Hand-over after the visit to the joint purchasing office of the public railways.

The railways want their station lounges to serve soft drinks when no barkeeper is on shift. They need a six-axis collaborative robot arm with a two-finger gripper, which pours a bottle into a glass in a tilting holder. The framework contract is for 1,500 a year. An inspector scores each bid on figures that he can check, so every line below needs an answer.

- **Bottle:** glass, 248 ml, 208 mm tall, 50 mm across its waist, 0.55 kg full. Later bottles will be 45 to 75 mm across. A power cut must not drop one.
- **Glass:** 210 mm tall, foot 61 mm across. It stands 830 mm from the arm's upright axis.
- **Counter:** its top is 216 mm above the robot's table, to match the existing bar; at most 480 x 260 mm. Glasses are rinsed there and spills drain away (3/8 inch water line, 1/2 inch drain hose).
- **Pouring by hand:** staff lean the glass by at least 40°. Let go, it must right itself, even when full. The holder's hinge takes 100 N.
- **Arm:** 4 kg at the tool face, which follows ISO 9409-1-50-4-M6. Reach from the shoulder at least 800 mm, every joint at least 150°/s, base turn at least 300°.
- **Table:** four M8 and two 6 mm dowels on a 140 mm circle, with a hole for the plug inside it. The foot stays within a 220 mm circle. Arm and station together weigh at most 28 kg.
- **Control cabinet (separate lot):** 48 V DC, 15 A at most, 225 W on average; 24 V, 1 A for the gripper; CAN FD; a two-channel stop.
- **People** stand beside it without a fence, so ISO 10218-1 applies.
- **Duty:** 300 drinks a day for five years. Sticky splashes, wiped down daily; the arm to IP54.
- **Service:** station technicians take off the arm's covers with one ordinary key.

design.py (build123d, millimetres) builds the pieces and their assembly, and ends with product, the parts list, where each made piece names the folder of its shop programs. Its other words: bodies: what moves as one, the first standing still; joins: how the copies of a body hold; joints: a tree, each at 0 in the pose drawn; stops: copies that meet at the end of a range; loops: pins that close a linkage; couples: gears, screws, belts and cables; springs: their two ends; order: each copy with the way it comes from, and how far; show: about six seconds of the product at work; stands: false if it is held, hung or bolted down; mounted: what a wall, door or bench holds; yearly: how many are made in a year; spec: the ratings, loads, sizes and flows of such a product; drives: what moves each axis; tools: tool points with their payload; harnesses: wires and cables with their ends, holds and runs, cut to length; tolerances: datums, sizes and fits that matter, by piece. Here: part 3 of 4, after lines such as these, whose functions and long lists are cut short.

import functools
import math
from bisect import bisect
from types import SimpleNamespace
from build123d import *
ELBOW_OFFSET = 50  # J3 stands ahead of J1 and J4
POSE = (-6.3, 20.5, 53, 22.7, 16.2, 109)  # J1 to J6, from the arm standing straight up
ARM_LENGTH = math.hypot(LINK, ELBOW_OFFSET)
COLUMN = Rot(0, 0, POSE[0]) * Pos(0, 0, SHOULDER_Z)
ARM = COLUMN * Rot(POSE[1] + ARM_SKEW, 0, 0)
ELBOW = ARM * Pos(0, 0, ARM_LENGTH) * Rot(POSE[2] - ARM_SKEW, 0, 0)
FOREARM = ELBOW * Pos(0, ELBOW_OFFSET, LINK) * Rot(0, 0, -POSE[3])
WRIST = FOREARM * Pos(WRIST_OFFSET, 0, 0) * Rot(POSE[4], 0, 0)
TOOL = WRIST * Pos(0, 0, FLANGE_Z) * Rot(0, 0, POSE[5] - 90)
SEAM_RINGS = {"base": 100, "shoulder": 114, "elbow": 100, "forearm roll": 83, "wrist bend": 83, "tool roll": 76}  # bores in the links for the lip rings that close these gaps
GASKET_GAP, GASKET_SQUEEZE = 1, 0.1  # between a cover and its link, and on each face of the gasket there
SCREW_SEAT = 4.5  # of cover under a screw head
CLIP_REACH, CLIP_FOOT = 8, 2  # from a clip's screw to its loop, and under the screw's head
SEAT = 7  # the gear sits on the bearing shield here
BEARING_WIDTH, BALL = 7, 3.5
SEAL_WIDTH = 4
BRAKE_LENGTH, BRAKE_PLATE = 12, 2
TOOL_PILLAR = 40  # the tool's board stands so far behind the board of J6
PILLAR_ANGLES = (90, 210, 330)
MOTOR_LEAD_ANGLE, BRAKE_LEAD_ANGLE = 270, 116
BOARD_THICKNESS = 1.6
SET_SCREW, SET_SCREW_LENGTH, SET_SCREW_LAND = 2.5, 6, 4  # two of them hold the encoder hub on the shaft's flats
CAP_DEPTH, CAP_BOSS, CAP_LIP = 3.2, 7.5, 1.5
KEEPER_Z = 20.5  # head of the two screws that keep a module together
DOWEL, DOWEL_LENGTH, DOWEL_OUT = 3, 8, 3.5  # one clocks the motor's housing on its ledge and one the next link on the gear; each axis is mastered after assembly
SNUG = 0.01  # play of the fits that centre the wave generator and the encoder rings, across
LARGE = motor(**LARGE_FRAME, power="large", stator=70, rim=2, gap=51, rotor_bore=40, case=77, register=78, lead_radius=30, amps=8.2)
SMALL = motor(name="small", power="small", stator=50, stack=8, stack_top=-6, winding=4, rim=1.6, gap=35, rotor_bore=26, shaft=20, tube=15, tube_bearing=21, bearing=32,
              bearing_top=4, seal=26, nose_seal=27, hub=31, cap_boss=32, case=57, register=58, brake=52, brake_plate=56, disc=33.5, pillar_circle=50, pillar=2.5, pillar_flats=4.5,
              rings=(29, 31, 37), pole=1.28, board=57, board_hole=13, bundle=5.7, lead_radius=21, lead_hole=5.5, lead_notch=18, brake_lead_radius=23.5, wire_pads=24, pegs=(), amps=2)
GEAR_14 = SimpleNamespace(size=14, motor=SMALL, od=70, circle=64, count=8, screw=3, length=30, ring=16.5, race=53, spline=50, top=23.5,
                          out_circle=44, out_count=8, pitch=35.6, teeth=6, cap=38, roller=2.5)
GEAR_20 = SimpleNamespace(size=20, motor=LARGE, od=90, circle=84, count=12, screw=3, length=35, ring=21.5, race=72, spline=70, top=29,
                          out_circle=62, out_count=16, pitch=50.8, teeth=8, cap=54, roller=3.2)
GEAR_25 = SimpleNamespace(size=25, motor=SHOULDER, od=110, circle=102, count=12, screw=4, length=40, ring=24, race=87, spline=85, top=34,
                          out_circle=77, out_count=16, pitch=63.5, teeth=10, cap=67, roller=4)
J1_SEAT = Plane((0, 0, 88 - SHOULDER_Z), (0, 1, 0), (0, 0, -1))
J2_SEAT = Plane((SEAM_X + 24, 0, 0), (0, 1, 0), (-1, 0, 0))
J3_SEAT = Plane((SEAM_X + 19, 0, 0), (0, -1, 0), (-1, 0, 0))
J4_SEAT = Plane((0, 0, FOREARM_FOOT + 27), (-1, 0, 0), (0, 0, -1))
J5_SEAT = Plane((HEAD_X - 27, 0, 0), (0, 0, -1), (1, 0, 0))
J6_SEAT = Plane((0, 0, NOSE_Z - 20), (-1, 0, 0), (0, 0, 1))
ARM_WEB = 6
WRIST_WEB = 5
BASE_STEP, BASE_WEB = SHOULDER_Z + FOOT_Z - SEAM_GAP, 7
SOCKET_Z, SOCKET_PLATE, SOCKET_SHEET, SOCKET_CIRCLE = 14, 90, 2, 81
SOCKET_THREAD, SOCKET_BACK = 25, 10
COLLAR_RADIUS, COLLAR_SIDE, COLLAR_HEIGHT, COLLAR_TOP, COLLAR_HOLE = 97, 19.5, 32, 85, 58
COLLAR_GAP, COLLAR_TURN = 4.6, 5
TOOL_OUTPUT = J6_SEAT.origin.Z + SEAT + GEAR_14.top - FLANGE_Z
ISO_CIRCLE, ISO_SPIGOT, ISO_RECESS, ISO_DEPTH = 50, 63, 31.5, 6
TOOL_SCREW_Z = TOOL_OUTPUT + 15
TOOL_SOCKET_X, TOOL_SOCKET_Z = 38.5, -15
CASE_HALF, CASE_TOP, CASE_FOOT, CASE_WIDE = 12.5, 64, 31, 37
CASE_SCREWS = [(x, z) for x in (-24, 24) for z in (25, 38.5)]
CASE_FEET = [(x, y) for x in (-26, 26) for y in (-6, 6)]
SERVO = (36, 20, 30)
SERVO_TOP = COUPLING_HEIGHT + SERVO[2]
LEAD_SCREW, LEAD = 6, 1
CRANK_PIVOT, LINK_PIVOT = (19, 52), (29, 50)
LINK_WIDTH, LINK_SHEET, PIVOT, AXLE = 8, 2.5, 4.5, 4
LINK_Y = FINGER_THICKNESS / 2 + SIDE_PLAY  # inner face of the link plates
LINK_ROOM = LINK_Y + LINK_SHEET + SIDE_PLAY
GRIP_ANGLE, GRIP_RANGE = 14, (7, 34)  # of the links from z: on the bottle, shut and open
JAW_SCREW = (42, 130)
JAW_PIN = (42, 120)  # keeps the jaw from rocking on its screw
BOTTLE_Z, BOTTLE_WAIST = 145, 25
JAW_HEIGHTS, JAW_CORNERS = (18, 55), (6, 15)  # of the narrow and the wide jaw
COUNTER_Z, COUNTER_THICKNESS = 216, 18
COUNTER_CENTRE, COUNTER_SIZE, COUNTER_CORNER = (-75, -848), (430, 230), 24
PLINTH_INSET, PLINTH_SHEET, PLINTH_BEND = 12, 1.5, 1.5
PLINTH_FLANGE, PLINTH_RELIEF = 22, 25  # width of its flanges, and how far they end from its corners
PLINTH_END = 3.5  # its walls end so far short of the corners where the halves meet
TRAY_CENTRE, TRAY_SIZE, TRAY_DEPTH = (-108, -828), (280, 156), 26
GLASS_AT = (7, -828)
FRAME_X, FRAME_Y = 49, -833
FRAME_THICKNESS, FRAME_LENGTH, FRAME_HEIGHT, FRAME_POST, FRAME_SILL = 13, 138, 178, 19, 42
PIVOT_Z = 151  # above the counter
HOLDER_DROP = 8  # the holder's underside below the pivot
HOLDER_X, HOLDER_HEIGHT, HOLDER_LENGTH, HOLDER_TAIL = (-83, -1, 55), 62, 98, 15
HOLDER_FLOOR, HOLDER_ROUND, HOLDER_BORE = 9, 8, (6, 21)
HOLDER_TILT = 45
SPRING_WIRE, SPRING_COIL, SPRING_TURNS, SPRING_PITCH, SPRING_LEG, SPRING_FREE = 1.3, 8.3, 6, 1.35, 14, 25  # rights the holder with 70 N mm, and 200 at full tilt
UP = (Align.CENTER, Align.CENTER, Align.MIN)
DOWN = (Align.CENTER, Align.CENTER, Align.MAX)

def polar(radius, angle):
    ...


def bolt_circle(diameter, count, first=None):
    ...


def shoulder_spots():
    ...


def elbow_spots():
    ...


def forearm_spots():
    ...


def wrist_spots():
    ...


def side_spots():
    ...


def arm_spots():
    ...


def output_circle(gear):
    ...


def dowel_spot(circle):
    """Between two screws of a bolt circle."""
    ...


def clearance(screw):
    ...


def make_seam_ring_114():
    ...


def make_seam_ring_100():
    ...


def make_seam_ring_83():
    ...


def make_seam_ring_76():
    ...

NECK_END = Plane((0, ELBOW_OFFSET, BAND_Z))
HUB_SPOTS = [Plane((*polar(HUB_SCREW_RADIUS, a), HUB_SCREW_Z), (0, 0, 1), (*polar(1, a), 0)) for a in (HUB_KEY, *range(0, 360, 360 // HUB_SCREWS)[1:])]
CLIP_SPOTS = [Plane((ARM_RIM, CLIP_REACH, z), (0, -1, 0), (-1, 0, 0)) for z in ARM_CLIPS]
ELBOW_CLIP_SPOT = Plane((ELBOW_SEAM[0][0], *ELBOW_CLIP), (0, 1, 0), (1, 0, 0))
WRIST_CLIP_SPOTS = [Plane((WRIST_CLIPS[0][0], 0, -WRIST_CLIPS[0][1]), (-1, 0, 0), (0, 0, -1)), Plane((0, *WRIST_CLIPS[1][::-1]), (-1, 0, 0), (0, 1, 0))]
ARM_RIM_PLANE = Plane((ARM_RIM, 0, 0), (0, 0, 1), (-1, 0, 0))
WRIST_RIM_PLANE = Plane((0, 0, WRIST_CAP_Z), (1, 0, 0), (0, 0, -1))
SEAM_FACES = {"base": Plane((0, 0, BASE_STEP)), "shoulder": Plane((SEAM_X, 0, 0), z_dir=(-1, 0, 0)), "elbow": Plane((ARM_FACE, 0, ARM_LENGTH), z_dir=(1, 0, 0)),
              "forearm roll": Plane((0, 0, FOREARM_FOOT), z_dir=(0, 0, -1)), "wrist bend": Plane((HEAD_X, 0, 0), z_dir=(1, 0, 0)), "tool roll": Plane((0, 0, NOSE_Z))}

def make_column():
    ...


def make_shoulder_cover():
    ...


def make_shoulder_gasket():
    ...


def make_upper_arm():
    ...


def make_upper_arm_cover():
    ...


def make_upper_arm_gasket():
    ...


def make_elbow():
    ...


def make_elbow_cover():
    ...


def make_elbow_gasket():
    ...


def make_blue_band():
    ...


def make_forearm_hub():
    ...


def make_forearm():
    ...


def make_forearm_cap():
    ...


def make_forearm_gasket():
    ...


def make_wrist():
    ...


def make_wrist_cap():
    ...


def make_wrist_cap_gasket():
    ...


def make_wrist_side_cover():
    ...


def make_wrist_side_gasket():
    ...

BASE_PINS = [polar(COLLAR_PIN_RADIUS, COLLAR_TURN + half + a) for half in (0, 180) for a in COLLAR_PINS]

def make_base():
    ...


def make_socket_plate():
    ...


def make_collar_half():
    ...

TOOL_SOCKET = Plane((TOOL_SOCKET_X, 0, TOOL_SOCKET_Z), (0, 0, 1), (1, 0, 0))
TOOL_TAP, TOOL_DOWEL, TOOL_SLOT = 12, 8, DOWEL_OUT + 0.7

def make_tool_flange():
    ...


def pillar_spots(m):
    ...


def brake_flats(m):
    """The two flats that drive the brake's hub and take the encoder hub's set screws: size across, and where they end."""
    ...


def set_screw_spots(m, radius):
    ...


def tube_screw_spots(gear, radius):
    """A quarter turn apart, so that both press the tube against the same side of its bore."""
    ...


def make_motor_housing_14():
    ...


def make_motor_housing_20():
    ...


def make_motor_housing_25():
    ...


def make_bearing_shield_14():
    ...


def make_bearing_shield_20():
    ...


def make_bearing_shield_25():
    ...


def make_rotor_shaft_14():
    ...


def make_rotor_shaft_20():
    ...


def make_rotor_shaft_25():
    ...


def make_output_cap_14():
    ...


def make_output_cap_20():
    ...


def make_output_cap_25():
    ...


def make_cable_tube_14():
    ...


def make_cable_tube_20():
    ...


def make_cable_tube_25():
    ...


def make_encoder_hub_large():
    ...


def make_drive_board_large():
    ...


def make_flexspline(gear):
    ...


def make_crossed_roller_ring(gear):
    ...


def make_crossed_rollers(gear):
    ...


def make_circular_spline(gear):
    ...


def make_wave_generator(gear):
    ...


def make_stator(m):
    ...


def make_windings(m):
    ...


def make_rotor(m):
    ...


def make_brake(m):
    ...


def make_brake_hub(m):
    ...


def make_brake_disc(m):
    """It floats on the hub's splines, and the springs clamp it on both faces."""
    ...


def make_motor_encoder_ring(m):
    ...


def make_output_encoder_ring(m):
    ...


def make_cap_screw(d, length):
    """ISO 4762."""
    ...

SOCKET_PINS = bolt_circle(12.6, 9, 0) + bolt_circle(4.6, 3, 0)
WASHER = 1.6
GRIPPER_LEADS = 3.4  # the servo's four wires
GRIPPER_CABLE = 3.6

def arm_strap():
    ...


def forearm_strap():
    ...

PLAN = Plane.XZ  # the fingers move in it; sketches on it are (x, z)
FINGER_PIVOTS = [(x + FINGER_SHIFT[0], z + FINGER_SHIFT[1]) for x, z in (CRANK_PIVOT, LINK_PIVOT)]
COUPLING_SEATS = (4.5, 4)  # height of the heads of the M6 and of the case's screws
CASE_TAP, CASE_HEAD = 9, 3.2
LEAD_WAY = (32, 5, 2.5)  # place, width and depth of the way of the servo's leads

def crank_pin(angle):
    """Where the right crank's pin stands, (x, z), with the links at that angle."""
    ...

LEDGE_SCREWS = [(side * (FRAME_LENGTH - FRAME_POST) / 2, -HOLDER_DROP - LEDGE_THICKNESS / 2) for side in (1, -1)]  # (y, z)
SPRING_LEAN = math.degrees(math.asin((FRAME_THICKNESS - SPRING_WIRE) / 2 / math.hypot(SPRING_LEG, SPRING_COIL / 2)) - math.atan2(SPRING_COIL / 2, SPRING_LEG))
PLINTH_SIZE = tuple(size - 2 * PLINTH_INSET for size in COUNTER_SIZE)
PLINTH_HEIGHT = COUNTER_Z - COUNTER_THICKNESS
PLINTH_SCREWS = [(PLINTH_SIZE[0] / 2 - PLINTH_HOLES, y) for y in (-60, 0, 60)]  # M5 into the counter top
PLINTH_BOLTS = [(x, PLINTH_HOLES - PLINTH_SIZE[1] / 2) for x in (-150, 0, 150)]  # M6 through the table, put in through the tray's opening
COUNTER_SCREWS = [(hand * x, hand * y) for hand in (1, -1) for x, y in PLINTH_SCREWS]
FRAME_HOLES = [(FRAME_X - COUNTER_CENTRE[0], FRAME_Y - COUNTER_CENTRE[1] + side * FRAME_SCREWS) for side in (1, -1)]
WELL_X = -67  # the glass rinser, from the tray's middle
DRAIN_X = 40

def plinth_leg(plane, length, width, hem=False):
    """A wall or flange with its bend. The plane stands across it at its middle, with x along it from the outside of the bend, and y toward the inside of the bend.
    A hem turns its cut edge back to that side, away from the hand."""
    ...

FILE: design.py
def make_plinth_half():
    """One long and one short side of the box under the counter top. The long side is bolted to the robot's table; the short side stands on it, and is screwed to the top.
    Both flanges turn inward and both ends are hemmed, so no cut edge lies outside."""
    outer, (x, y), (long, short) = PLINTH_BEND + PLINTH_SHEET, (size / 2 for size in PLINTH_SIZE), (size - 2 * PLINTH_RELIEF for size in PLINTH_SIZE)
    planes = [Plane((x, -y, PLINTH_HEIGHT / 2), along, up) for along, up in (((-1, 0, 0), (0, 0, -1)), ((0, 1, 0), (0, 0, 1)))]
    walls = [plinth_leg(plane, PLINTH_HEIGHT - 2 * outer, size - PLINTH_END, hem=True) for plane, size in zip(planes, PLINTH_SIZE)]
    flanges = [plinth_leg(Plane((0, -y, 0), (0, 1, 0), (1, 0, 0)), long, PLINTH_FLANGE), plinth_leg(Plane((x, 0, PLINTH_HEIGHT), (-1, 0, 0), (0, -1, 0)), short, PLINTH_FLANGE)]
    with BuildPart() as half:
        add(walls)
        add(flanges)
        with Locations((x - PLINTH_SHEET / 2, 0)):
            Box(PLINTH_SHEET, short, outer, align=UP)
        with Locations(*PLINTH_BOLTS):
            Hole(clearance(6) / 2)
        with Locations(*PLINTH_SCREWS):
            Hole(clearance(5) / 2)
    return half.part


def well_outline(grow):
    with BuildSketch() as well:
        with Locations((WELL_X, 0)):
            Circle(58 + grow)
            Rectangle(74 + grow, 62 + 2 * grow, align=(Align.MIN, Align.CENTER))
    return well.face()


def make_drip_tray():
    wall, room = well_outline(1), well_outline(0)
    with BuildPart() as tray:
        with BuildSketch():
            RectangleRounded(*TRAY_SIZE, 9)
        extrude(amount=1)
        with BuildSketch():
            RectangleRounded(TRAY_SIZE[0] - 6, TRAY_SIZE[1] - 6, 6.5)
        extrude(amount=-TRAY_DEPTH)
        for inset, depth in ((4, 1.2), (7, TRAY_DEPTH)):
            with BuildSketch(Plane.XY.offset(1)):
                RectangleRounded(TRAY_SIZE[0] - 2 * inset, TRAY_SIZE[1] - 2 * inset, 5.5)
            extrude(amount=-depth, mode=Mode.SUBTRACT)
        with BuildSketch(Plane.XY.offset(-1.2)):
            RectangleRounded(TRAY_SIZE[0] - 8, TRAY_SIZE[1] - 8, 5.5)
        extrude(amount=2.2 - TRAY_DEPTH, mode=Mode.SUBTRACT)
        extrude(Plane.XY.offset(-0.2) * (wall - room), TRAY_DEPTH - 1, (0, 0, -1))
        with Locations((WELL_X, 0, 1 - TRAY_DEPTH)):
            with PolarLocations(58.5, 3, 0), Locations((0, 0, 2)):  # the well drains into the pan
                Box(40, 12, 4, mode=Mode.SUBTRACT)
            Cylinder(10, 4, align=UP)  # nozzle, over the valve that the glass presses open
            Cone(6, 4, 13, align=UP)
            Cylinder(10, 16, align=DOWN)
            Cylinder(4.75, 36, align=DOWN)  # tail for a 3/8 inch push-in water line
            Hole(1.5)
        with Locations((DRAIN_X, 0, 1 - TRAY_DEPTH)):  # spigot for a 1/2 inch drain hose
            Cylinder(6.35, 36, align=DOWN)
            Hole(5.35)
    return tray.part


def make_drip_grate():
    well, margin = well_outline(0), well_outline(5)
    slots = [(117.5 - 30.5 * column, 13 * row) for column in range(5) for row in range(-5, 6)]
    with BuildPart() as grate:
        with BuildSketch(Plane.XY.offset(-0.2)):
            RectangleRounded(TRAY_SIZE[0] - 9, TRAY_SIZE[1] - 9, 5.5)
            add(well, mode=Mode.SUBTRACT)
            with Locations(*((x, y) for x, y in slots if not margin.is_inside((x - 13, y, 0)))):
                SlotOverall(26, 6.5, mode=Mode.SUBTRACT)
        extrude(amount=1.2)
    return grate.part


# ---------------------------------------------------------------- where each copy stands, and on which body
PLACES = {}
BODIES = {"base": []}
JOINS, JOINTS, COUPLES, DRIVES, ORDER = [], [], [], [], []
FLIP = Rot(180, 0, 0)


def put(piece, body, place):
    """Enters a copy and gives its name."""
    PLACES.setdefault(piece, []).append(place)
    BODIES.setdefault(body, []).append(f"{piece}-{len(PLACES[piece])}")
    return BODIES[body][-1]


def put_all(piece, body, frame, spots, z, turn=Pos()):
    return [put(piece, body, frame * Pos(x, y, z) * turn) for x, y in spots]


def point(frame, *at):
    return [round(v, 4) for v in (frame * Pos(*at)).position]


def way(frame, *along):
    return [round(v, 7) for v in (frame * Pos(*along)).position - frame.position]


def step(names, frame, along, travel):
    return {"put": [names] if isinstance(names, str) else names, "from": way(frame, *along), "travel": travel}


OUT, BACK, RIGHT, LEFT, ABOVE, BELOW = (0, 0, 1), (0, 0, -1), (1, 0, 0), (-1, 0, 0), (0, 1, 0), (0, -1, 0)


def joint_module(name, gear, frame, link, links, inverted, axis, limits, angle, torque, ledge, board_holder=None, grommet=None):
    """One axis with its module. An inverted module has its motor in the link that it moves. ledge: the copy under the motor's flange."""
    m, rotor = gear.motor, name + " rotor"
    held, driven = links[::-1] if inverted else links
    output = Plane(frame.position, way(link, *ABOVE), way(frame, *OUT)).location * Rot(0, 0, -90)  # its y is that of the link on the gear's output
    sized = lambda piece, body: put(f"{piece} {gear.size}", body, output if body == driven else frame)
    fitted = lambda piece, body, z=0, turn=Pos(): put(f"{piece} {m.name}", body, frame * Pos(0, 0, z) * turn)
    powered = lambda piece, body: put(f"{piece} {m.power}", body, frame)
    housing, shield, shaft, cap, tube = sized("Motor housing", held), sized("Bearing shield", held), sized("Rotor shaft", rotor), sized("Output cap", driven), sized("Cable tube", driven)
    unit = [sized("Flexspline", held), sized("Crossed roller bearing", held), sized("Crossed rollers", held), sized("Circular spline", driven), sized("Wave generator", rotor)]
    stator, windings, magnets = powered("Motor stator", held), powered("Motor windings", held), powered("Motor rotor", rotor)
    front, rear = ([fitted("Bearing inner ring", rotor, z), fitted("Bearing outer ring", held, z)] for z in (m.bearing_top - BEARING_WIDTH, m.back))
    spring, seal, nose_seal = fitted("Wave spring", held, m.bearing_top), fitted("Motor seal", held, m.seal_z), fitted("Output seal", driven, SEAT + gear.top - CAP_DEPTH + SEAL_WIDTH, FLIP)
    brake = [powered("Brake", held), powered("Brake disc", rotor), powered("Brake hub", rotor)]
    hub, fast_ring, slow_ring = fitted("Encoder hub", rotor), fitted("Motor encoder ring", rotor), fitted("Output encoder ring", driven)
    steady = [fitted("Tube bearing inner ring", driven, m.tube_bearing_z), fitted("Tube bearing outer ring", rotor, m.tube_bearing_z)]
    set_screws = [put("Set screw, thread lock", rotor, frame * spot.location) for spot in set_screw_spots(m, brake_flats(m)[0] / 2 + SET_SCREW_LENGTH)]
    tube_spots = tube_screw_spots(gear, (m.tube - SNUG) / 2 + SET_SCREW_LENGTH)
    tube_screws = [put("Set screw, thread lock", driven, output * spot.location) for spot in tube_spots]
    board, pillars = fitted("Drive board", held, m.board_z, FLIP), put_all(f"Pillar {m.name}", held, frame, pillar_spots(m), m.back - BRAKE_PLATE, FLIP)
    board_screws = put_all(board_holder or f"Board screw {m.name}, thread lock", held, frame, pillar_spots(m), m.board_z - BOARD_THICKNESS, FLIP)
    grommet = put(grommet or f"Grommet {m.name}", held, frame * Pos(0, 0, m.board_z) * FLIP)
    keepers = put_all("Module screw, thread lock", held, frame, bolt_circle(gear.circle, 2, 0), KEEPER_Z)
    dowels = [put("Clocking dowel", held, frame * Pos(*dowel_spot(gear.circle), DOWEL_OUT - DOWEL_LENGTH)),
              put("Clocking dowel", driven, output * Pos(*dowel_spot(gear.out_circle), SEAT + gear.top + DOWEL_OUT - DOWEL_LENGTH))]
    JOINS.extend([[stator, housing, "glue"], [magnets, shaft, "glue"], [front[0], shaft, "press"], [rear[0], shaft, "press"], [seal, shield, "press"], [nose_seal, cap, "press"],
                  [unit[4], shaft, "press"], [cap, unit[3], "press"], [steady[1], hub, "glue"], [fast_ring, hub, "glue"], [slow_ring, tube, "press"],
                  *([dowel, seat, "press"] for dowel, seat in zip(dowels, (ledge, unit[3])))])
    # The rear bearing guides the shaft's tail before the magnets reach the stator. Its inner ring, and then the tail, are backed through the open rear while journal and wave generator are pressed.
    # The gear comes as a matched set. Dowel and cap are pressed into its circular spline before the flexspline goes in, with a ring anvil on the spline's own back, so the rollers carry none of the force.
    # The greased gear then goes over the wave generator, which is turned slowly as it enters.
    # The output's encoder ring is pressed onto the bare tube, whose far end stands on the anvil; the two slide in from the rear, through the hub's bearing into the cap.
    bench = [{"put": [housing]}, step([stator, windings], frame, OUT, 45), step(rear, frame, BACK, 15), step("@" + rotor, frame, OUT, 70), step(spring, frame, OUT, 50),
             step(shield, frame, OUT, 55), step(seal, frame, OUT, 45), step(unit[4], frame, OUT, 25), step(f"@{name} gear", frame, OUT, 50), step(keepers, frame, OUT, 50),
             step(brake, frame, BACK, 35), step(f"@{name} hub", frame, BACK, 25), step(set_screws[0], frame, ABOVE, 8), step(set_screws[1], frame, BELOW, 8), step(pillars, frame, BACK, 35),
             step(f"@{name} tube", frame, BACK, 130), step(board, frame, BACK, 15), step(board_screws, frame, BACK, 15),
             *(step(screw, output, tuple(spot.z_dir), 12) for screw, spot in zip(tube_screws, tube_spots))]
    ORDER.extend([{"group": rotor, "steps": [{"put": [shaft]}, step(magnets, frame, OUT, 80), step(front, frame, OUT, 60)]},
                  {"group": name + " cap", "steps": [{"put": [cap]}, step(nose_seal, frame, BACK, 10)]},
                  {"group": name + " tube", "steps": [{"put": [tube]}, step(slow_ring, frame, BACK, 15)]},
                  {"group": name + " gear", "steps": [{"put": unit[1:4]}, step(dowels[1], frame, OUT, 15), step(f"@{name} cap", frame, OUT, 15), step(unit[0], frame, BACK, 35)]},
                  {"group": name + " hub", "steps": [{"put": [hub]}, step(steady, frame, BACK, 10), step(fast_ring, frame, BACK, 10)]},
                  {"group": name, "steps": bench}])
    at, along, ratio = point(frame, 0, 0, SEAT + gear.ring / 2), way(frame, 0, 0, axis), -101 if inverted else 101
    JOINTS.extend([{"name": name, "type": "hinge", "on": links[0], "moves": links[1], "at": at, "axis": along, "range": [round(limit - angle, 1) for limit in limits]},
                   {"name": rotor, "type": "hinge", "on": held, "moves": rotor, "at": point(frame, 0, 0, m.stack_end), "axis": along}])
    COUPLES.append({"follows": rotor, "drive": name, "ratio": ratio, "between": [unit[4], unit[3]], "unit": True})
    DRIVES.append({"joint": name, "by": [stator, magnets], "rated": torque[0], "peak": torque[1], "speed": 180, "brake": True})
    screws = put_all(f"Gear screw {gear.size}, thread lock", held, frame, bolt_circle(gear.circle, gear.count), SEAT + gear.ring)
    return SimpleNamespace(name=name, gear=gear, frame=frame, output=output, driven=driven, board=board, windings=windings, brake=brake[0], posts=board_screws, last=board_screws[-1],
                           screws=screws, grommet=grommet, bench=bench, grip=step(grommet, frame, BACK, 8),
                           steps=[step(dowels[0], frame, OUT, 70), step("@" + name, frame, OUT, 180), step(screws, frame, OUT, 85)])


def output_screws(module, piece, web):
    return put_all(piece, module.driven, module.output, output_circle(module.gear), SEAT + module.gear.top + web)


def seam_ring(module, link, body, frame):
    """A joint's lip ring in the face of a link, as a step."""
    face = frame * SEAM_FACES[module.name].location
    ring = put(f"Seam ring {SEAM_RINGS[module.name]}", body, face)
    JOINS.append([ring, link, "glue"])
    return step(ring, face, OUT, 25)


def covered(piece, seal, body, frame, spots, flat=None):
    """A cover with its gasket and its screws, as three steps. flat: the plane of the rim, if the gasket is a flat one."""
    screws, out = [put("Cover screw, nylon patch", body, frame * spot.offset(SCREW_SEAT).location) for spot in spots], tuple(spots[0].z_dir)
    seal = put(seal, body, frame * flat.offset(-GASKET_SQUEEZE).location if flat else frame)
    return [step(seal, frame, out, 60), step(put(piece, body, frame), frame, out, 60), step(screws, frame, out, 85)]


def clip_on(piece, body, frame):
    """A cable clip, and the two steps that fit it."""
    clip = put(piece, body, frame)
    return clip, [step(clip, frame, OUT, 20), step(put("Screw M3x8, nylon patch", body, frame * Pos(0, 0, CLIP_FOOT)), frame, OUT, 25)]


HUB = ELBOW * NECK_END.location
SOCKET = Pos(0, 0, SOCKET_Z) * FLIP
base, column, upper_arm, elbow = put("Base", "base", Pos()), put("Column", "column", COLUMN), put("Upper arm", "upper arm", ARM), put("Elbow", "elbow", ELBOW)
forearm_hub, forearm, wrist, flange = put("Forearm hub", "elbow", HUB), put("Forearm", "forearm", FOREARM), put("Wrist", "wrist", WRIST), put("Tool flange", "tool", TOOL)

# No joint has a torque sensor: a contact is felt in two ways, from the motor's current and from the gear's twist between the two encoders
J1 = joint_module("base", GEAR_20, COLUMN * J1_SEAT.location, Pos(), ("base", "column"), True, -1, (-175, 175), POSE[0], (61, 107), column)
J2 = joint_module("shoulder", GEAR_25, COLUMN * J2_SEAT.location, ARM, ("column", "upper arm"), False, -1, (-135, 135), POSE[1], (130, 170), column)  # software holds the peak to 170, for the bearing of J1
J3 = joint_module("elbow", GEAR_20, ELBOW * J3_SEAT.location, ARM, ("upper arm", "elbow"), True, -1, (-150, 170), POSE[2], (61, 107), elbow)
J4 = joint_module("forearm roll", GEAR_14, FOREARM * J4_SEAT.location, ELBOW, ("elbow", "forearm"), True, 1, (-175, 175), POSE[3], (13.5, 34), forearm)
J5 = joint_module("wrist bend", GEAR_14, FOREARM * J5_SEAT.location, WRIST, ("forearm", "wrist"), False, 1, (-175, 175), POSE[4], (13.5, 34), forearm)
J6 = joint_module("tool roll", GEAR_14, WRIST * J6_SEAT.location, TOOL, ("wrist", "tool"), False, 1, (-175, 175), POSE[5], (13.5, 34), wrist, "Tool pillar", "Grommet tool")
J4.bench.append(J4.grip)  # its board ends deep in the forearm, so both its harnesses go on at the bench

socket_plate, base_socket = put("Socket plate", "base", Pos(0, 0, SOCKET_Z - SOCKET_SHEET)), put("Base socket", "base", SOCKET)
collars = [put("Collar half", "base", Rot(0, 0, COLLAR_TURN + half)) for half in (0, 180)]
collar_pins = put_all("Collar pin", "base", Pos(), BASE_PINS, 2)
arm_clips, arm_clip_steps = zip(*(clip_on("Cable clip large", "upper arm", ARM * spot.location) for spot in CLIP_SPOTS))
elbow_clip, elbow_clip_steps = clip_on("Cable clip small", "elbow", ELBOW * ELBOW_CLIP_SPOT.location * Rot(0, 0, 180))
wrist_clips, wrist_clip_steps = zip(*(clip_on("Lead clip", "wrist", WRIST * spot.location) for spot in WRIST_CLIP_SPOTS))
hub_screws = [put("Hub screw, thread lock", "elbow", HUB * spot.location) for spot in HUB_SPOTS]
tool_socket, socket_cap = (put(piece, "tool", TOOL * TOOL_SOCKET.location) for piece in ("Tool socket", "Socket cap"))
TOOL_BOARD_Z = SMALL.board_z - BOARD_THICKNESS - TOOL_PILLAR
tool_board = put("Tool board", "wrist", J6.frame * Pos(0, 0, TOOL_BOARD_Z) * FLIP)
JOINS += [*([pin, base, "press"] for pin in collar_pins), *([pin, half, "press"] for pin, half in zip(collar_pins[::2], collars)), [socket_cap, tool_socket, "press"]]
ORDER += [
    {"group": "socket", "steps": [{"put": [socket_plate]}, step(base_socket, Pos(), OUT, 20), step(put("Base socket nut", "base", SOCKET), Pos(), BACK, 15)]},
    {"group": "foot", "steps": [{"put": [base]}, seam_ring(J1, base, "base", Pos())]},
    {"group": "column", "steps": [{"put": [column]}, *J1.steps, step("@foot", Pos(), BACK, 50),
                                  step(output_screws(J1, "Output screw M3x12, thread lock", BASE_WEB), Pos(), BACK, 65), step("@socket", Pos(), BACK, 30),
                                  step(put_all("Screw M3x8, nylon patch", "base", Pos(), bolt_circle(SOCKET_CIRCLE, 3), SOCKET_Z - SOCKET_SHEET, FLIP), Pos(), BACK, 25), J1.grip, *J2.steps,
                                  seam_ring(J2, column, "column", COLUMN)]},
    {"group": "beam", "steps": [{"put": [upper_arm]}, seam_ring(J3, upper_arm, "upper arm", ARM)]},
    {"group": "elbow housing", "steps": [{"put": [elbow]}, *J3.steps]},
    {"group": "forearm", "steps": [{"put": [forearm]}, *J4.steps, *J5.steps, seam_ring(J4, forearm, "forearm", FOREARM), seam_ring(J5, forearm, "forearm", FOREARM),
                                   step(forearm_hub, HUB, BACK, 20), step(output_screws(J4, "Output screw M3x10, thread lock", WRIST_WEB), HUB, BACK, 20)]},
    {"group": "flange", "steps": [{"put": [flange]}, step(tool_socket, TOOL, RIGHT, 15), step(socket_cap, TOOL, RIGHT, 10)]},
    {"put": ["@column"]},
    step(collar_pins, Pos(), OUT, 30),
    step("@beam", ARM, LEFT, 40),
    step(output_screws(J2, "Output screw M4x14, thread lock", ARM_WEB), ARM, LEFT, 50),
    step("@elbow housing", ARM, RIGHT, 40),
    step(output_screws(J3, "Output screw M3x12, thread lock", ARM_WEB), ARM, LEFT, 50),
    *sum(arm_clip_steps, []), J2.grip, J3.grip,
    step("@forearm", HUB, OUT, 30),
    *(step(screw, HUB, tuple(spot.z_dir), 15) for screw, spot in zip(hub_screws, HUB_SPOTS)),
    *elbow_clip_steps,
    {"put": [put("Blue band", "elbow", HUB)], "in_place": "opened"},  # the closed rubber ring is stretched over the forearm and slid down
    step(wrist, WRIST, RIGHT, 20),
    step(output_screws(J5, "Output screw M3x10, thread lock", WRIST_WEB), WRIST, RIGHT, 130),
    *J6.steps, J5.grip, seam_ring(J6, wrist, "wrist", WRIST),
    step("@flange", TOOL, OUT, 25),
    step(output_screws(J6, "Output screw M3x20, thread lock", TOOL_SCREW_Z - TOOL_OUTPUT), TOOL, OUT, 45),
    J6.grip, step(tool_board, J6.frame, BACK, 30),
    step(put_all("Board screw small, thread lock", "wrist", J6.frame, pillar_spots(SMALL), TOOL_BOARD_Z - BOARD_THICKNESS, FLIP), J6.frame, BACK, 25),
    *covered("Shoulder cover", "Shoulder gasket", "column", COLUMN, shoulder_spots()),
    *covered("Upper arm cover", "Upper arm gasket", "upper arm", ARM, arm_spots(), ARM_RIM_PLANE),
    *covered("Elbow cover", "Elbow gasket", "elbow", ELBOW, elbow_spots()),
    *covered("Forearm cap", "Forearm gasket", "forearm", FOREARM, forearm_spots()),
    *covered("Wrist cap", "Wrist cap gasket", "wrist", WRIST, wrist_spots(), WRIST_RIM_PLANE),
    *covered("Wrist side cover", "Wrist side gasket", "wrist", WRIST, side_spots()),
    *(step(half, Pos(), OUT, 40) for half in collars),
]

# The gripper: the servo's spindle moves a nut, whose slots turn two cranks; each finger rides on a crank and a link of the same length.
coupling, servo, spindle = put("Gripper coupling", "tool", TOOL), put("Gripper servo", "tool", TOOL), put("Servo spindle", "spindle", TOOL)
cases = [put("Lower gripper case", "tool", TOOL), put("Upper gripper case", "tool", TOOL)]
tool_dowel, nut = put("Tool dowel", "tool", TOOL * Pos(0, ISO_CIRCLE / 2, 0.2 - TOOL_DOWEL)), put("Drive nut", "nut", TOOL * Pos(0, 0, crank_pin(GRIP_ANGLE)[1]))
sleeve = put("Lead sleeve", "tool", TOOL * Pos(-CASE_FOOT, 0, LEAD_WAY[0]) * Rot(0, 90, 0))
GRIP_TURNS = [round((crank_pin(a)[1] - crank_pin(GRIP_ANGLE)[1]) * 360 / LEAD) for a in GRIP_RANGE]
JOINTS += [{"name": "grip", "type": "hinge", "on": "tool", "moves": "spindle", "at": point(TOOL, 0, 0, SERVO_TOP), "axis": way(TOOL, *BACK), "range": GRIP_TURNS},
           {"name": "nut", "type": "slide", "on": "tool", "moves": "nut", "at": point(TOOL, 0, 0, crank_pin(GRIP_ANGLE)[1]), "axis": way(TOOL, *OUT)}]
COUPLES.append({"follows": "nut", "drive": "grip", "ratio": LEAD / 360, "between": [nut, spindle]})
DRIVES.append({"joint": "grip", "by": [servo, spindle], "rated": 0.3, "peak": 0.5, "speed": 1500, "brake": False})
JOINS.append([sleeve, cases[0], "clamp"])
LOOPS, FINGER_STEPS = [], []
for side, hand, kind in (("right", TOOL, "Wide"), ("left", TOOL * Rot(0, 0, 180), "Narrow")):
    across = lambda at, y=0: hand * Pos(at[0], y, at[1]) * PLAN.location
    plates = lambda piece, body, pivot: [put(piece, body, across(pivot, y) * Rot(0, 0, -GRIP_ANGLE)) for y in (-LINK_Y, LINK_Y + LINK_SHEET)]
    cranks, links = plates("Crank plate", side + " crank", CRANK_PIVOT), plates("Link plate", side + " link", LINK_PIVOT)
    axles = [put("Link axle", f"{side} {body}", across(pivot)) for body, pivot in (("crank", CRANK_PIVOT), ("link", LINK_PIVOT))]
    pin = put("Crank pin", side + " crank", across(crank_pin(GRIP_ANGLE), 8))
    finger, jaw_copy, pad = (put(piece, side + " finger", hand) for piece in ("Finger", kind + " jaw", kind + " jaw pad"))
    knuckles = [put("Knuckle pin", side + " finger", across(pivot)) for pivot in FINGER_PIVOTS]
    heads = [[put("Knuckle screw, thread lock", side + " finger", across(pivot) * turn * Pos(0, 0, LINK_ROOM)) for pivot in FINGER_PIVOTS] for turn in (Pos(), FLIP)]
    bolt = across(JAW_SCREW) * (FLIP if side == "left" else Pos())
    jaw_screw, jaw_nut = put("Jaw screw", side + " finger", bolt * Pos(0, 0, JAW_HEIGHTS[0] / 2)), put("Lock nut", side + " finger", bolt * FLIP * Pos(0, 0, JAW_HEIGHTS[0] / 2))
    jaw_pin = put("Jaw pin", side + " finger", across(JAW_PIN, JAW_HEIGHTS[0] / 2))
    JOINS += [[pad, jaw_copy, "glue"], [jaw_pin, finger, "press"], *([part, plate, "press"] for part in (pin, axles[0]) for plate in cranks), *([axles[1], plate, "press"] for plate in links)]
    hinge = lambda name, on, at: {"name": f"{side} {name}", "type": "hinge", "on": on, "moves": f"{side} {name}", "at": point(hand, at[0], 0, at[1]), "axis": way(hand, *ABOVE)}
    JOINTS += [hinge("crank", "tool", CRANK_PIVOT), hinge("link", "tool", LINK_PIVOT), hinge("finger", side + " crank", FINGER_PIVOTS[0])]
    LOOPS += [{"between": [side + " finger", side + " link"], "at": point(across(FINGER_PIVOTS[1]), 0, 0, 0), "axis": way(hand, *ABOVE)},
              {"between": ["nut", side + " crank"], "at": point(across(crank_pin(GRIP_ANGLE)), 0, 0, 0), "axis": way(hand, *ABOVE), "type": "slot", "along": way(hand, *RIGHT)}]
    ORDER.append({"group": side + " finger", "steps": [
        {"put": [finger]}, step(knuckles, hand, ABOVE, 20), step([cranks[0], links[0]], hand, BELOW, 10), step(heads[0], hand, BELOW, 10), step([*axles, pin], hand, ABOVE, 25),
        step([cranks[1], links[1]], hand, ABOVE, 10), step(heads[1], hand, ABOVE, 10), step(jaw_copy, hand, OUT, 30), step(pad, hand, LEFT, 20), step(jaw_screw, TOOL, BELOW, 30),
        step(jaw_nut, TOOL, ABOVE, 15), step(jaw_pin, TOOL, ABOVE, 25)]})
    FINGER_STEPS.append(step(f"@{side} finger", hand, RIGHT, 20))
ties = [put("Upper arm tie", "upper arm", ARM), put("Forearm tie", "forearm", FOREARM)]
JOINS += [[ties[0], upper_arm, "tie"], [ties[1], forearm, "tie"]]
bottle = put("Bottle", "tool", TOOL * Pos(0, 0, BOTTLE_Z) * Rot(-90, 0, 0))
ORDER += [
    {"group": "gripper", "steps": [
        {"put": [servo, spindle]}, step(nut, TOOL, OUT, 20), *FINGER_STEPS, step(cases[0], TOOL, BELOW, 20), step(sleeve, TOOL, ABOVE, 10), step(cases[1], TOOL, ABOVE, 20),
        step([put("Output screw M3x20, thread lock", "tool", TOOL * Pos(x, CASE_HALF - CASE_HEAD, z) * Rot(-90, 0, 0)) for x, z in CASE_SCREWS], TOOL, ABOVE, 25), step(coupling, TOOL, BACK, 10),
        step(put_all("Output screw M3x12, thread lock", "tool", TOOL, CASE_FEET, COUPLING_SEATS[1], FLIP), TOOL, BACK, 25)]},
    step(tool_dowel, TOOL, OUT, 20),
    step("@gripper", TOOL, OUT, 15),
    step(put_all("Coupling screw, thread lock", "tool", TOOL, bolt_circle(ISO_CIRCLE, 4), COUPLING_SEATS[0]), TOOL, OUT, 70),
    *sum(wrist_clip_steps, []),
    {"put": ties, "in_place": "tied"},
]

COUNTER, TRAY, PIVOT_AT = Pos(*COUNTER_CENTRE, COUNTER_Z), Pos(*TRAY_CENTRE, COUNTER_Z), Pos(FRAME_X, FRAME_Y, COUNTER_Z + PIVOT_Z)
plinths = [put("Plinth half", "base", Pos(*COUNTER_CENTRE) * Rot(0, 0, half)) for half in (0, 180)]
counter, tray, grate = put("Counter top", "base", COUNTER), put("Drip tray", "base", TRAY), put("Drip grate", "base", TRAY)
frame_copy, ledge, holder = put("Holder frame", "base", PIVOT_AT), put("Rest ledge", "base", PIVOT_AT), put("Glass holder", "holder", PIVOT_AT)
pivot_screws = [put("Pivot screw", "base", PIVOT_AT * Rot(turn, 0, 0) * Pos(0, 0, FRAME_LENGTH / 2) * Rot(0, 0, -30)) for turn in (90, -90)]
glass, drink = (put(piece, "holder", Pos(*GLASS_AT, COUNTER_Z + PIVOT_Z - HOLDER_DROP + HOLDER_FLOOR)) for piece in ("Glass", "Drink"))
SPRING = PIVOT_AT * Plane((0, HOLDER_LENGTH / 2 - SPRING_WIRE / 2, 0), (-1, 0, 0), (0, 1, 0)).location * Rot(0, 0, SPRING_LEAN)
return_spring = put("Return spring", "base", SPRING)
JOINS += [[tray, counter, "rests"], [glass, holder, "rests"]]
# The robot pours into the upright glass. The holder is a passive see-saw: its weight and its spring keep it on the ledge, a push on its tail tips it,
# and the spring rights it from its stop, against the 110 N mm of a full glass
JOINTS.append({"name": "tilt", "type": "hinge", "on": "base", "moves": "holder", "at": point(PIVOT_AT, 0, 0, 0), "axis": [0, 1, 0], "range": [0, HOLDER_TILT]})
ORDER += [
    {"group": "holder", "steps": [{"put": [holder]}, step(return_spring, Pos(), ABOVE, 15)]},
    {"group": "station", "steps": [
        {"put": [counter]}, step(frame_copy, Pos(), OUT, 20), step(put_all("Frame washer", "base", COUNTER, FRAME_HOLES, -COUNTER_THICKNESS, FLIP), Pos(), BACK, 10),
        step(put_all("Frame screw", "base", COUNTER, FRAME_HOLES, -COUNTER_THICKNESS - WASHER, FLIP), Pos(), BACK, 40),
        *(step(half, Pos(), BACK, 20) for half in plinths), step(put_all("Plinth screw", "base", COUNTER, COUNTER_SCREWS, -COUNTER_THICKNESS - PLINTH_SHEET, FLIP), Pos(), BACK, 20),
        step([tray, grate], Pos(), OUT, 70), step(ledge, Pos(), LEFT, 20),
        step([put("Ledge screw", "base", PIVOT_AT * Pos(FRAME_THICKNESS / 2 - 3.5, y, z) * Rot(0, 90, 0)) for y, z in LEDGE_SCREWS], Pos(), RIGHT, 25),
        step("@holder", Pos(), OUT, 50), step(pivot_screws[0], Pos(), BELOW, 45), step(pivot_screws[1], Pos(), ABOVE, 45)]},
    step("@station", Pos(), BELOW, 300),
    step([glass, drink], Pos(), ABOVE, 85),
    {**step(bottle, TOOL, ABOVE, 160), "aside": {copy: way(TOOL, hand * 3, 0, 0) for side, hand in (("right", 1), ("left", -1)) for copy in BODIES[side + " finger"]}},
]

# The work: right the bottle, set it down, let go, grip it again, and pour, turning the bottle about its mouth over the upright glass.
AXES = [module.name for module in (J1, J2, J3, J4, J5, J6)]
CARRY, OVER_TABLE, ON_TABLE = (57, -18, 45, -11, -28, -188), (56.5, 12.4, 70.3, -17.4, -82.4, -196.9), (56.5, 27.3, 66.5, -17.8, -93.5, -197.9)
POUR = [(8.6, 0.9, 10, 0, 1.2, -106), (8.7, 2.1, 6.1, 0, 0.7, -87), (7.8, 2.7, 2.2, 0, 0, -66), (6, 2.4, -0.4, 0, -0.5, -44), (3.3, 1.6, -1.3, 0, -0.5, -22), (0, 0, 0, 0, 0, 0)]


def move(seconds, angles=(), **others):
    return {"move": {**dict(zip(AXES, angles)), **others}, "seconds": seconds}


SHOW = [move(1.2, (0, 0, 0, 0, 0, -180)), move(0.9, CARRY), move(0.7, OVER_TABLE), move(0.5, ON_TABLE), move(0.9, grip=GRIP_TURNS[1]), move(0.9, grip=0), move(0.4, OVER_TABLE),
        move(0.7, CARRY), move(0.8, (38, 0, 8, 10, -6, -140)), move(0.8, POUR[0]), *(move(0.4, angles) for angles in POUR[1:])]

# ---------------------------------------------------------------- wiring
# Rails:    48 V, 15 A (720 W; 225 W on average) from the control cabinet, which fuses it at 15 A and has the braking chopper on the arm's side of its contactor.
#           It is chained from the base's socket through the boards of J1 to J3 on three wires a pole. The board of J3 feeds J4 to J6 and the tool's board, 4.8 A,
#           on two wires a pole through an 8 A slow fuse in a holder.
#           48 V, 0.75 A, fused at 1.6 A, for the six brake coils and the six gate drivers.
#           48 V, 0.2 A, fused at 1 A, for the drives' logic, from which each makes its 5 V (LMR36510) and 3.3 V (TLV755). No stop opens it.
#           The cabinet's battery stands behind these two.
#           24 V, 1 A, fused at 1 A, from the cabinet for the gripper, by the cable that is tied to the outside of the arm.
# Stop:     the button drops the cabinet's safety relays, which open the rail, the gripper's 24 V and two channels: the STO line, which enables the gate drivers, and the supply
#           of brakes and gate drivers. Either blocks the bridges whatever the firmware does, and the spring brakes close. The gripper's screw locks itself and keeps the bottle.
#           Each drive reads both channels back, so a wire that is shorted to 48 V shows at the next test pulse; encoders and bus stay alive and watch the standstill.
# Monitor:  a second controller on each drive (STM32C011) reads the currents and, on an SPI of its own, the output's encoder, while the first reads the motor's.
#           They compare over a serial link. It holds torque, speed and the joint's angle to their limits, and without its permit the bridge is blocked and the brake shut.
# Release:  to free a person, a hold-to-run button on the cabinet closes the brakes' supply alone, with the rail and STO open, and the chosen joint lifts its brake.
#           The bridge stays blocked; the monitor lets the brake drop whenever the joint moves faster than 10 degrees a second.
# Motors:   a DRV8353 bridge on each board: six BSC040N10NS5 for 12.5 A and 25 A peak (J2 takes 15 A at its peak, J1 and J3 10 A), six CSD19537Q3 for 2 A and 6 A peak; leads soldered to J3.
# Brakes:   a DMN10H220L with a freewheel diode, 0.13 A or 0.08 A; leads plugged into J4.
# Encoders: under each board, with no cable. An iC-MU150 (1.5 mm poles; J1 to J3) or iC-MU (1.28 mm; J4 to J6) reads the output's ring,
#           and an MA730 under the outer edge of the motor's ring, which has the motor's 20 poles on that face, reads the angle of commutation.
# Tool:     the tool's board gives its socket RS-485 and 24 V, limited to 1 A and off until the controller asks for it.
# Data:     RS-485 to the gripper's servo, which has its own driver. CAN FD on a screened twisted pair, ended by 120 ohms in the cabinet and on the tool's board,
#           The screen's drain wire runs through every board on a pin of its own, and is earthed in the cabinet. J1 and J5 twist by more than a screen bears:
#           through them the pair has no jacket, and its two fine wires are twisted with the drain wire at a lay of 20.
INLET_PINS = "+48V +48V +48V GND GND GND +48V_BRAKE +48V_LOGIC STO CANH CANL SCREEN"
SHAFT_PINS = "+48V +48V +48V +48V_BRAKE +48V_LOGIC CANH GND GND GND STO SCREEN CANL"
SIDE_PINS = "+48V +48V +48V +48V_BRAKE +48V_LOGIC CANH +48V_WRIST GND GND GND STO SCREEN CANL +48V_WRIST"
WRIST_PINS = "+48V +48V +48V_BRAKE +48V_LOGIC CANH GND GND STO SCREEN CANL"
TOOL_BUS_PINS = "+48V +48V - - CANH GND GND - SCREEN CANL"
BUS_SIGNALS = (("+48V_BRAKE", "orange", 0.75), ("+48V_LOGIC", "grey", 0.2), ("STO", "violet", 0.01))
BUS_PAIR, PAIR_CORES = 2.4, (("CANH", "yellow", 0.05), ("CANL", "green", 0.05), ("SCREEN", "white", 0))
TOOL_CORES = (("+24V", "brown", 1), ("A", "white", 0.05), ("GND", "blue", 1), ("B", "black", 0.05))
GRIPPER_CORES = (("+24V", "red", 1), ("0V", "black", 1), ("A", "yellow", 0.05), ("B", "green", 0.05))
COLLAR = Rot(0, 0, COLLAR_TURN)


def points(frame, *places):
    return [point(frame, *at) for at in places]


def plug(module, ref, **words):
    return {"board": module.board, "ref": ref, **words}


def over_board(module, *places):
    """Places (x, y, height over the board's parts' side) of a module."""
    return points(module.frame, *((x, y, module.gear.motor.board_z - BOARD_THICKNESS - height) for x, y, height in places))


def to_grommet(module):
    """The way from a board's first socket to its grommet."""
    if module.gear.motor.name == "large":
        return over_board(module, (22, 29, 6), (11, 33, 8), (2, 24, 11), (0, 10, 13))
    return over_board(module, (-18, 9.5, 27), (-10, 5, 32), (-2, 1, 25))


def tube_mouth(module):
    return point(module.frame, 0, 0, SEAT + module.gear.top + CAP_BOSS)


def gripped(module):
    return {"by": module.grommet, "at": over_board(module, (0, 0, 0))[0], "along": way(module.frame, *OUT)}


def clipped(clip, bundle):
    frame = PLACES[clip.rsplit("-", 1)[0]][int(clip.rsplit("-", 1)[1]) - 1]
    return {"by": clip, "at": point(frame, CLIP_REACH, 0, bundle / 2 + 1), "along": way(frame, *BELOW)}


def sleeved(*via):
    """Where the bus twists, its fine-stranded wires lie loose in a braid."""
    return {"via": list(via), "cover": "braid"}


def bus(name, after, ends, sockets, runs, amps, feed="+48V", jacket=True, **words):
    """sockets: the nets of its two ends, pin by pin; feed: the net of the first end that is the second's 48 V; jacket: whether the data pair is a screened cable."""
    def pairs(near, far):
        return list(zip(*([k for k, net in enumerate(socket.split(), 1) if net == wanted][::-1] for socket, wanted in zip(sockets, (near, far)))))

    supply = pairs(feed, "+48V")
    gauge = "AWG20 flex " if len(supply) == 3 else "AWG22 flex "
    rows = [(">".join(dict.fromkeys((feed, "+48V"))), pins, gauge + "red", amps / len(supply)) for pins in supply]
    rows += [("GND", pins, gauge + "black", amps / len(supply)) for pins in pairs("GND", "GND")[-len(supply):]]
    rows += [(net, pins, "AWG26 flex " + colour, load) for net, colour, load in BUS_SIGNALS for pins in pairs(net, net)]
    cores = [(net, pins, colour, load) for net, colour, load in PAIR_CORES for pins in pairs(net, net)]
    if jacket:
        words["cables"] = [{"kind": "2x0.14 screened twisted pair robot cable", "d": BUS_PAIR, "from": "a", "to": "b",
                            "cores": [[net, str(a), str(b), colour, load] for net, (a, b), colour, load in cores]}]
    else:
        rows += [(net, pins, "AWG26 flex twisted pair " + colour, load) for net, pins, colour, load in cores]
    return {"name": name + " bus", "after": after, "ends": dict(zip("ab", ends)), "runs": runs, **words,
            "wires": [[net, f"a.{a}", f"b.{b}", size, round(load, 2)] for net, (a, b), size, load in rows]}


def module_leads(module):
    m, frame = module.gear.motor, module.frame
    size, coil, lengths = ("AWG24", 0.08, (36, 40)) if m is SMALL else ("AWG18", 0.13, (36, 48))
    lead = lambda on, at, z, row, pitch: {"on": on, "by": "lead", "at": point(frame, *at, z), "out": way(frame, *BACK), "row": way(frame, *row, 0), "pitch": pitch}
    bow = [(*polar(m.board / 2 - inward, BRAKE_LEAD_ANGLE), m.board_z - height) for inward, height in ((1.5, 0), (1, 9), (5.5, 14))]
    return [{"name": module.name.capitalize() + " motor leads", "after": module.last, "runs": [["motor", lengths[0], "pads"]],
             "ends": {"motor": lead(module.windings, polar(m.lead_radius, MOTOR_LEAD_ANGLE), m.stack_end - m.winding, (1, 0), m.lead_hole / 3.5), "pads": plug(module, "J3", out=way(frame, *OUT))},
             "wires": [[phase, f"motor.{pin}", f"pads.{pin}", f"{size} silicone {colour}", m.amps] for pin, (phase, colour) in enumerate(zip("UVW", ("red", "white", "black")), 1)]},
            {"name": module.name.capitalize() + " brake leads", "after": module.last, "runs": [["coil", lengths[1], *points(frame, *bow), "plug"]],
             "ends": {"coil": lead(module.brake, polar(m.brake_lead_radius, BRAKE_LEAD_ANGLE), m.back - BRAKE_LENGTH, polar(1, BRAKE_LEAD_ANGLE - 90), 1), "plug": plug(module, "J4")},
             "wires": [[net, f"coil.{pin}", f"plug.{pin}", "AWG28 PTFE blue", coil] for pin, net in enumerate(("+48V_BRAKE", "COIL"), 1)]}]


INLET = {"on": base_socket, "by": "lead", "at": point(SOCKET, 0, 0, -SOCKET_BACK), "out": [0, 0, 1],
         "pins": {str(pin): point(SOCKET, x, y, -SOCKET_BACK) for pin, (x, y) in enumerate(SOCKET_PINS, 1)}}
OUTLET = {"on": tool_socket, "by": "lead", "at": point(TOOL * TOOL_SOCKET.location, 0, 0, -6), "out": way(TOOL, *LEFT), "row": way(TOOL, *ABOVE), "pitch": 1.4}
ARM_HOLDS = {"J2": gripped(J2), "J3": gripped(J3), **{f"clip {k}": clipped(clip, LARGE.bundle) for k, clip in enumerate(arm_clips, 1)}}
WRIST_TIE = {"tie": J6.posts[2], "at": over_board(J6, (*polar(SMALL.pillar_circle / 2 + 4.8, PILLAR_ANGLES[2]), 16))[0], "along": way(J6.frame, *BACK)}
# The inline plug stands beside the forearm in a short service loop. The tie grips both its cables, so no axis pulls on it.
INLINE = {"body": "forearm", "by": "JST SM 4", "at": point(FOREARM, 56, -36, -150), "row": way(FOREARM, *ABOVE)}
FOREARM_HOLDS = [{"by": ties[1], "at": point(FOREARM, *eye), "along": way(FOREARM, *OUT)} for eye in forearm_strap()[1:]]
HARNESSES = [
    *(leads for module in (J1, J2, J3, J4, J5, J6) for leads in module_leads(module)),
    bus("Base", "@socket", (INLET, plug(J1, "J1")), (INLET_PINS, SHAFT_PINS), [sleeved("a", 133, tube_mouth(J1), "J1"), ["b", 75, *to_grommet(J1), "J1"]], 15, jacket=False,
        holds={"J1": gripped(J1)}),
    bus("Column", J1.grommet, (plug(J1, "J2"), plug(J2, "J2", after=J2.screws[-1])), (SIDE_PINS, SIDE_PINS), [["a", 95, *points(COLUMN, (33, -20, -75), (35, -20, -50)), "b"]], 14),
    bus("Upper arm", arm_clips[0], (plug(J2, "J1"), plug(J3, "J1")), (SHAFT_PINS, SHAFT_PINS),
        [["a", 75, *to_grommet(J2), "J2"], ["b", 75, *to_grommet(J3), "J3"],
         sleeved("J2", 260, tube_mouth(J2), *points(ARM, (-112, 0, 14), (-120, 0, 50)), "clip 1", 91, "clip 2", 91, "clip 3", 260,
                 *points(ARM, (-120, 0, ARM_LENGTH - 50), (-112, 0, ARM_LENGTH - 14)), tube_mouth(J3), "J3")], 10, holds=ARM_HOLDS),
    # The small tubes pass no housing: the crimped contacts go through first, and are clicked into it afterwards.
    bus("Elbow", J4.last, (plug(J3, "J2", after="@forearm"), plug(J4, "J1", fitted_in_place=True)), (SIDE_PINS, WRIST_PINS),
        [["a", 65, "clip"], sleeved("clip", 235, point(ELBOW, 4, ELBOW_OFFSET, 150), tube_mouth(J4), "J4"), ["b", 95, *over_board(J4, (-24, 14, 36), (-13, 8, 49), (3, -2, 46), (8, -5, 30)), "J4"]], 4.8, "+48V_WRIST",
        holds={"clip": clipped(elbow_clip, SMALL.bundle), "J4": gripped(J4)}),
    bus("Forearm", J4.last, (plug(J4, "J2"), plug(J5, "J2", after="@forearm")), (WRIST_PINS, WRIST_PINS),
        [{"via": ["a", 120, *points(FOREARM, (-20, 10, -70), (-27, 10, -45), (-42, 10, -34), (-48, 10.5, -24)), "b"], "cover": "twisted"}], 3.4),
    bus("Wrist", J6.screws[-1], (plug(J5, "J1", fitted_in_place=True), plug(J6, "J2")), (WRIST_PINS, WRIST_PINS),
        [["a", 65, *to_grommet(J5), "J5"], sleeved("J5", 155, tube_mouth(J5), point(WRIST, -38, 6, -6), "tie"), ["tie", 50, point(WRIST, -25, 2, -44), "b"]], 2, jacket=False,
        holds={"J5": gripped(J5), "tie": WRIST_TIE}),
    bus("Tool", J6.grommet, (plug(J6, "J1"), {"board": tool_board, "ref": "J1", "after": tool_board}), (WRIST_PINS, TOOL_BUS_PINS),
        [{"via": ["a", 100, *over_board(J6, (-17, 28, 41), (-17, 30, 62), (-18, 17, 75)), "b"], "cover": "twisted"}], 0.6),
    # The socket's leads are drawn through the flange at the bench, and go down the tube as the flange is put on.
    {"name": "Tool leads", "after": tool_socket, "ends": {"socket": OUTLET, "plug": {"board": tool_board, "ref": "J2", "after": tool_board, "fitted_in_place": True}},
     "holds": {"J6": gripped(J6)},
     "runs": [sleeved("socket", 135, point(TOOL, 9, 0, TOOL_SOCKET_Z), tube_mouth(J6), "J6"), ["J6", 95, *over_board(J6, (0, 0, 45), (3, 1, 60), (12, 5, 64)), "plug"]],
     "wires": [[net, f"plug.{pin}", f"socket.{pin}", "AWG24 flex " + colour, amps] for pin, (net, colour, amps) in enumerate(TOOL_CORES, 1)]},
    {"name": "Gripper cable", "after": ties[-1],
     "ends": {"cabinet": {"by": "open", "at": point(COLLAR, 0, -COLLAR_RADIUS + 6, 3), "out": [0, 0, 1]}, "plug": {**INLINE, "out": way(FOREARM, *OUT), "mates": "Gripper leads.plug"}},
     "holds": {"arm": {"by": ties[0], "at": point(ARM, *arm_strap()[1]), "along": way(ARM, *OUT)}, "forearm": FOREARM_HOLDS[0]},
     "runs": [["cabinet", 860, point(COLLAR, 0, -70, 28), *points(COLUMN, (6, -54, -163), (-25, -46, -72), (-36, -64, -3), (-41, -53, 37), (-46, -27, 58)),
               *points(ARM, (-54, 25, 110), (-62, 90, 110), (-80, 145, 122), (-104, 150, 160), (-122, 105, 195), (-137, 41, 217), (-150, 4, 245), (-143, -31, 272), (-120, -48, 300)),
               "arm", 630, *points(ELBOW, (-51, -36, 48), (-25, -9, 75), (4, -1, 146), (20, 5, 196), (45, 26, 218), (50, 60, 215), (32, 90, 198), (22, 98, 165), (0, 102, 143), (-20, 99, 165),
                                   (-8, 102, 200), (27, 94, 225), (48, 58, 236)),
               "forearm", 66, point(FOREARM, 50, -22, -115), "plug"]],
     "cables": [{"kind": "4x0.14 white robot cable", "d": GRIPPER_CABLE, "from": "cabinet", "to": "plug",
                 "cores": [[net, str(pin), str(pin), colour, amps] for pin, (net, colour, amps) in enumerate(GRIPPER_CORES, 1)]}]},
    # The leads go round by two clips on the wrist, with one short loop for J5 and one for J6, which stay off the table when the bottle is set down
    {"name": "Gripper leads", "after": ties[-1],
     "ends": {"plug": {**INLINE, "out": way(FOREARM, *BACK), "mates": "Gripper cable.plug", "fitted_in_place": True},
              "servo": {"on": servo, "by": "lead", "at": point(TOOL, -SERVO[0] / 2, 0, LEAD_WAY[0]), "out": way(TOOL, *LEFT), "row": way(TOOL, *ABOVE), "pitch": 1.3}},
     "holds": {"outlet": {"by": sleeve, "at": point(TOOL, -CASE_FOOT, 0, LEAD_WAY[0]), "along": way(TOOL, *LEFT)}, "forearm": FOREARM_HOLDS[1],
               "stub": clipped(wrist_clips[0], GRIPPER_LEADS), "nose": clipped(wrist_clips[1], GRIPPER_LEADS)},
     "runs": [["servo", 13, "outlet", 185, *points(WRIST, (-60, -20, 132), (-70, 8, 126), (-48, 40, 116), (-16, 50, 96), (-8, 49, 72)),
               "nose", 150, *points(WRIST, (-12, 48, 22), (-40, 47, 0), (-64, 38, -30)),
               "stub", 255, *points(FOREARM, (68, -20, -52), (72, -50, -32), (72, -78, -22), (68, -94, -48), (58, -72, -80), (44, -34, -104)),
               "forearm", 55, point(FOREARM, 47, -28, -174), "plug"]],
     "wires": [[net, f"plug.{pin}", f"servo.{pin}", "AWG24 flex black", amps] for pin, (net, _, amps) in enumerate(GRIPPER_CORES, 1)]},
]


def copies(piece, shape):
    return [place * shape for place in PLACES[piece]]


if __name__ == "__main__":
    assembly = Compound(children=[
        *copies("Base", make_base()),  # Base
        *copies("Socket plate", make_socket_plate()),  # Socket plate
        *copies("Collar half", make_collar_half()),  # Collar half
        *copies("Column", make_column()),  # Column
        *copies("Shoulder cover", make_shoulder_cover()),  # Shoulder cover
        *copies("Upper arm", make_upper_arm()),  # Upper arm
        *copies("Upper arm cover", make_upper_arm_cover()),  # Upper arm cover
        *copies("Elbow", make_elbow()),  # Elbow
        *copies("Elbow cover", make_elbow_cover()),  # Elbow cover
        *copies("Blue band", make_blue_band()),  # Blue band
        *copies("Forearm hub", make_forearm_hub()),  # Forearm hub
        *copies("Forearm", make_forearm()),  # Forearm
        *copies("Forearm cap", make_forearm_cap()),  # Forearm cap
        *copies("Wrist", make_wrist()),  # Wrist
        *copies("Wrist cap", make_wrist_cap()),  # Wrist cap
        *copies("Wrist side cover", make_wrist_side_cover()),  # Wrist side cover
        *copies("Shoulder gasket", make_shoulder_gasket()),  # Shoulder gasket
        *copies("Upper arm gasket", make_upper_arm_gasket()),  # Upper arm gasket
        *copies("Elbow gasket", make_elbow_gasket()),  # Elbow gasket
        *copies("Forearm gasket", make_forearm_gasket()),  # Forearm gasket
        *copies("Wrist cap gasket", make_wrist_cap_gasket()),  # Wrist cap gasket
        *copies("Wrist side gasket", make_wrist_side_gasket()),  # Wrist side gasket
        *copies("Seam ring 114", make_seam_ring_114()),  # Seam ring 114
        *copies("Seam ring 100", make_seam_ring_100()),  # Seam ring 100
        *copies("Seam ring 83", make_seam_ring_83()),  # Seam ring 83
        *copies("Seam ring 76", make_seam_ring_76()),  # Seam ring 76
        *copies("Tool flange", make_tool_flange()),  # Tool flange
        *copies("Motor housing 14", make_motor_housing_14()),  # Motor housing 14
        *copies("Bearing shield 14", make_bearing_shield_14()),  # Bearing shield 14
        *copies("Rotor shaft 14", make_rotor_shaft_14()),  # Rotor shaft 14
        *copies("Output cap 14", make_output_cap_14()),  # Output cap 14
        *copies("Cable tube 14", make_cable_tube_14()),  # Cable tube 14
        *copies("Flexspline 14", make_flexspline(GEAR_14)),  # Flexspline 14
        *copies("Crossed roller bearing 14", make_crossed_roller_ring(GEAR_14)),  # Crossed roller bearing 14
        *copies("Crossed rollers 14", make_crossed_rollers(GEAR_14)),  # Crossed rollers 14
        *copies("Circular spline 14", make_circular_spline(GEAR_14)),  # Circular spline 14
        *copies("Wave generator 14", make_wave_generator(GEAR_14)),  # Wave generator 14
        *copies("Gear screw 14, thread lock", make_cap_screw(GEAR_14.screw, GEAR_14.length)),  # Gear screw 14, thread lock
        *copies("Motor housing 20", make_motor_housing_20()),  # Motor housing 20
        *copies("Bearing shield 20", make_bearing_shield_20()),  # Bearing shield 20
        *copies("Rotor shaft 20", make_rotor_shaft_20()),  # Rotor shaft 20
        *copies("Output cap 20", make_output_cap_20()),  # Output cap 20
        *copies("Cable tube 20", make_cable_tube_20()),  # Cable tube 20
        *copies("Flexspline 20", make_flexspline(GEAR_20)),  # Flexspline 20
        *copies("Crossed roller bearing 20", make_crossed_roller_ring(GEAR_20)),  # Crossed roller bearing 20
        *copies("Crossed rollers 20", make_crossed_rollers(GEAR_20)),  # Crossed rollers 20
        *copies("Circular spline 20", make_circular_spline(GEAR_20)),  # Circular spline 20
        *copies("Wave generator 20", make_wave_generator(GEAR_20)),  # Wave generator 20
        *copies("Gear screw 20, thread lock", make_cap_screw(GEAR_20.screw, GEAR_20.length)),  # Gear screw 20, thread lock
        *copies("Motor housing 25", make_motor_housing_25()),  # Motor housing 25
        *copies("Bearing shield 25", make_bearing_shield_25()),  # Bearing shield 25
        *copies("Rotor shaft 25", make_rotor_shaft_25()),  # Rotor shaft 25
        *copies("Output cap 25", make_output_cap_25()),  # Output cap 25
        *copies("Cable tube 25", make_cable_tube_25()),  # Cable tube 25
        *copies("Flexspline 25", make_flexspline(GEAR_25)),  # Flexspline 25
        *copies("Crossed roller bearing 25", make_crossed_roller_ring(GEAR_25)),  # Crossed roller bearing 25
        *copies("Crossed rollers 25", make_crossed_rollers(GEAR_25)),  # Crossed rollers 25
        *copies("Circular spline 25", make_circular_spline(GEAR_25)),  # Circular spline 25
        *copies("Wave generator 25", make_wave_generator(GEAR_25)),  # Wave generator 25
        *copies("Gear screw 25, thread lock", make_cap_screw(GEAR_25.screw, GEAR_25.length)),  # Gear screw 25, thread lock
        *copies("Drive board large", make_drive_board_large()),  # Drive board large
        *copies("Motor stator large", make_stator(LARGE)),  # Motor stator large
        *copies("Motor windings large", make_windings(LARGE)),  # Motor windings large
        *copies("Motor rotor large", make_rotor(LARGE)),  # Motor rotor large
        *copies("Brake large", make_brake(LARGE)),  # Brake large
        *copies("Brake disc large", make_brake_disc(LARGE)),  # Brake disc large
        *copies("Brake hub large", make_brake_hub(LARGE)),  # Brake hub large
        *copies("Encoder hub large", make_encoder_hub_large()),  # Encoder hub large
        *copies("Motor encoder ring large", make_motor_encoder_ring(LARGE)),  # Motor encoder ring large
        *copies("Output encoder ring large", make_output_encoder_ring(LARGE)),  # Output encoder ring large
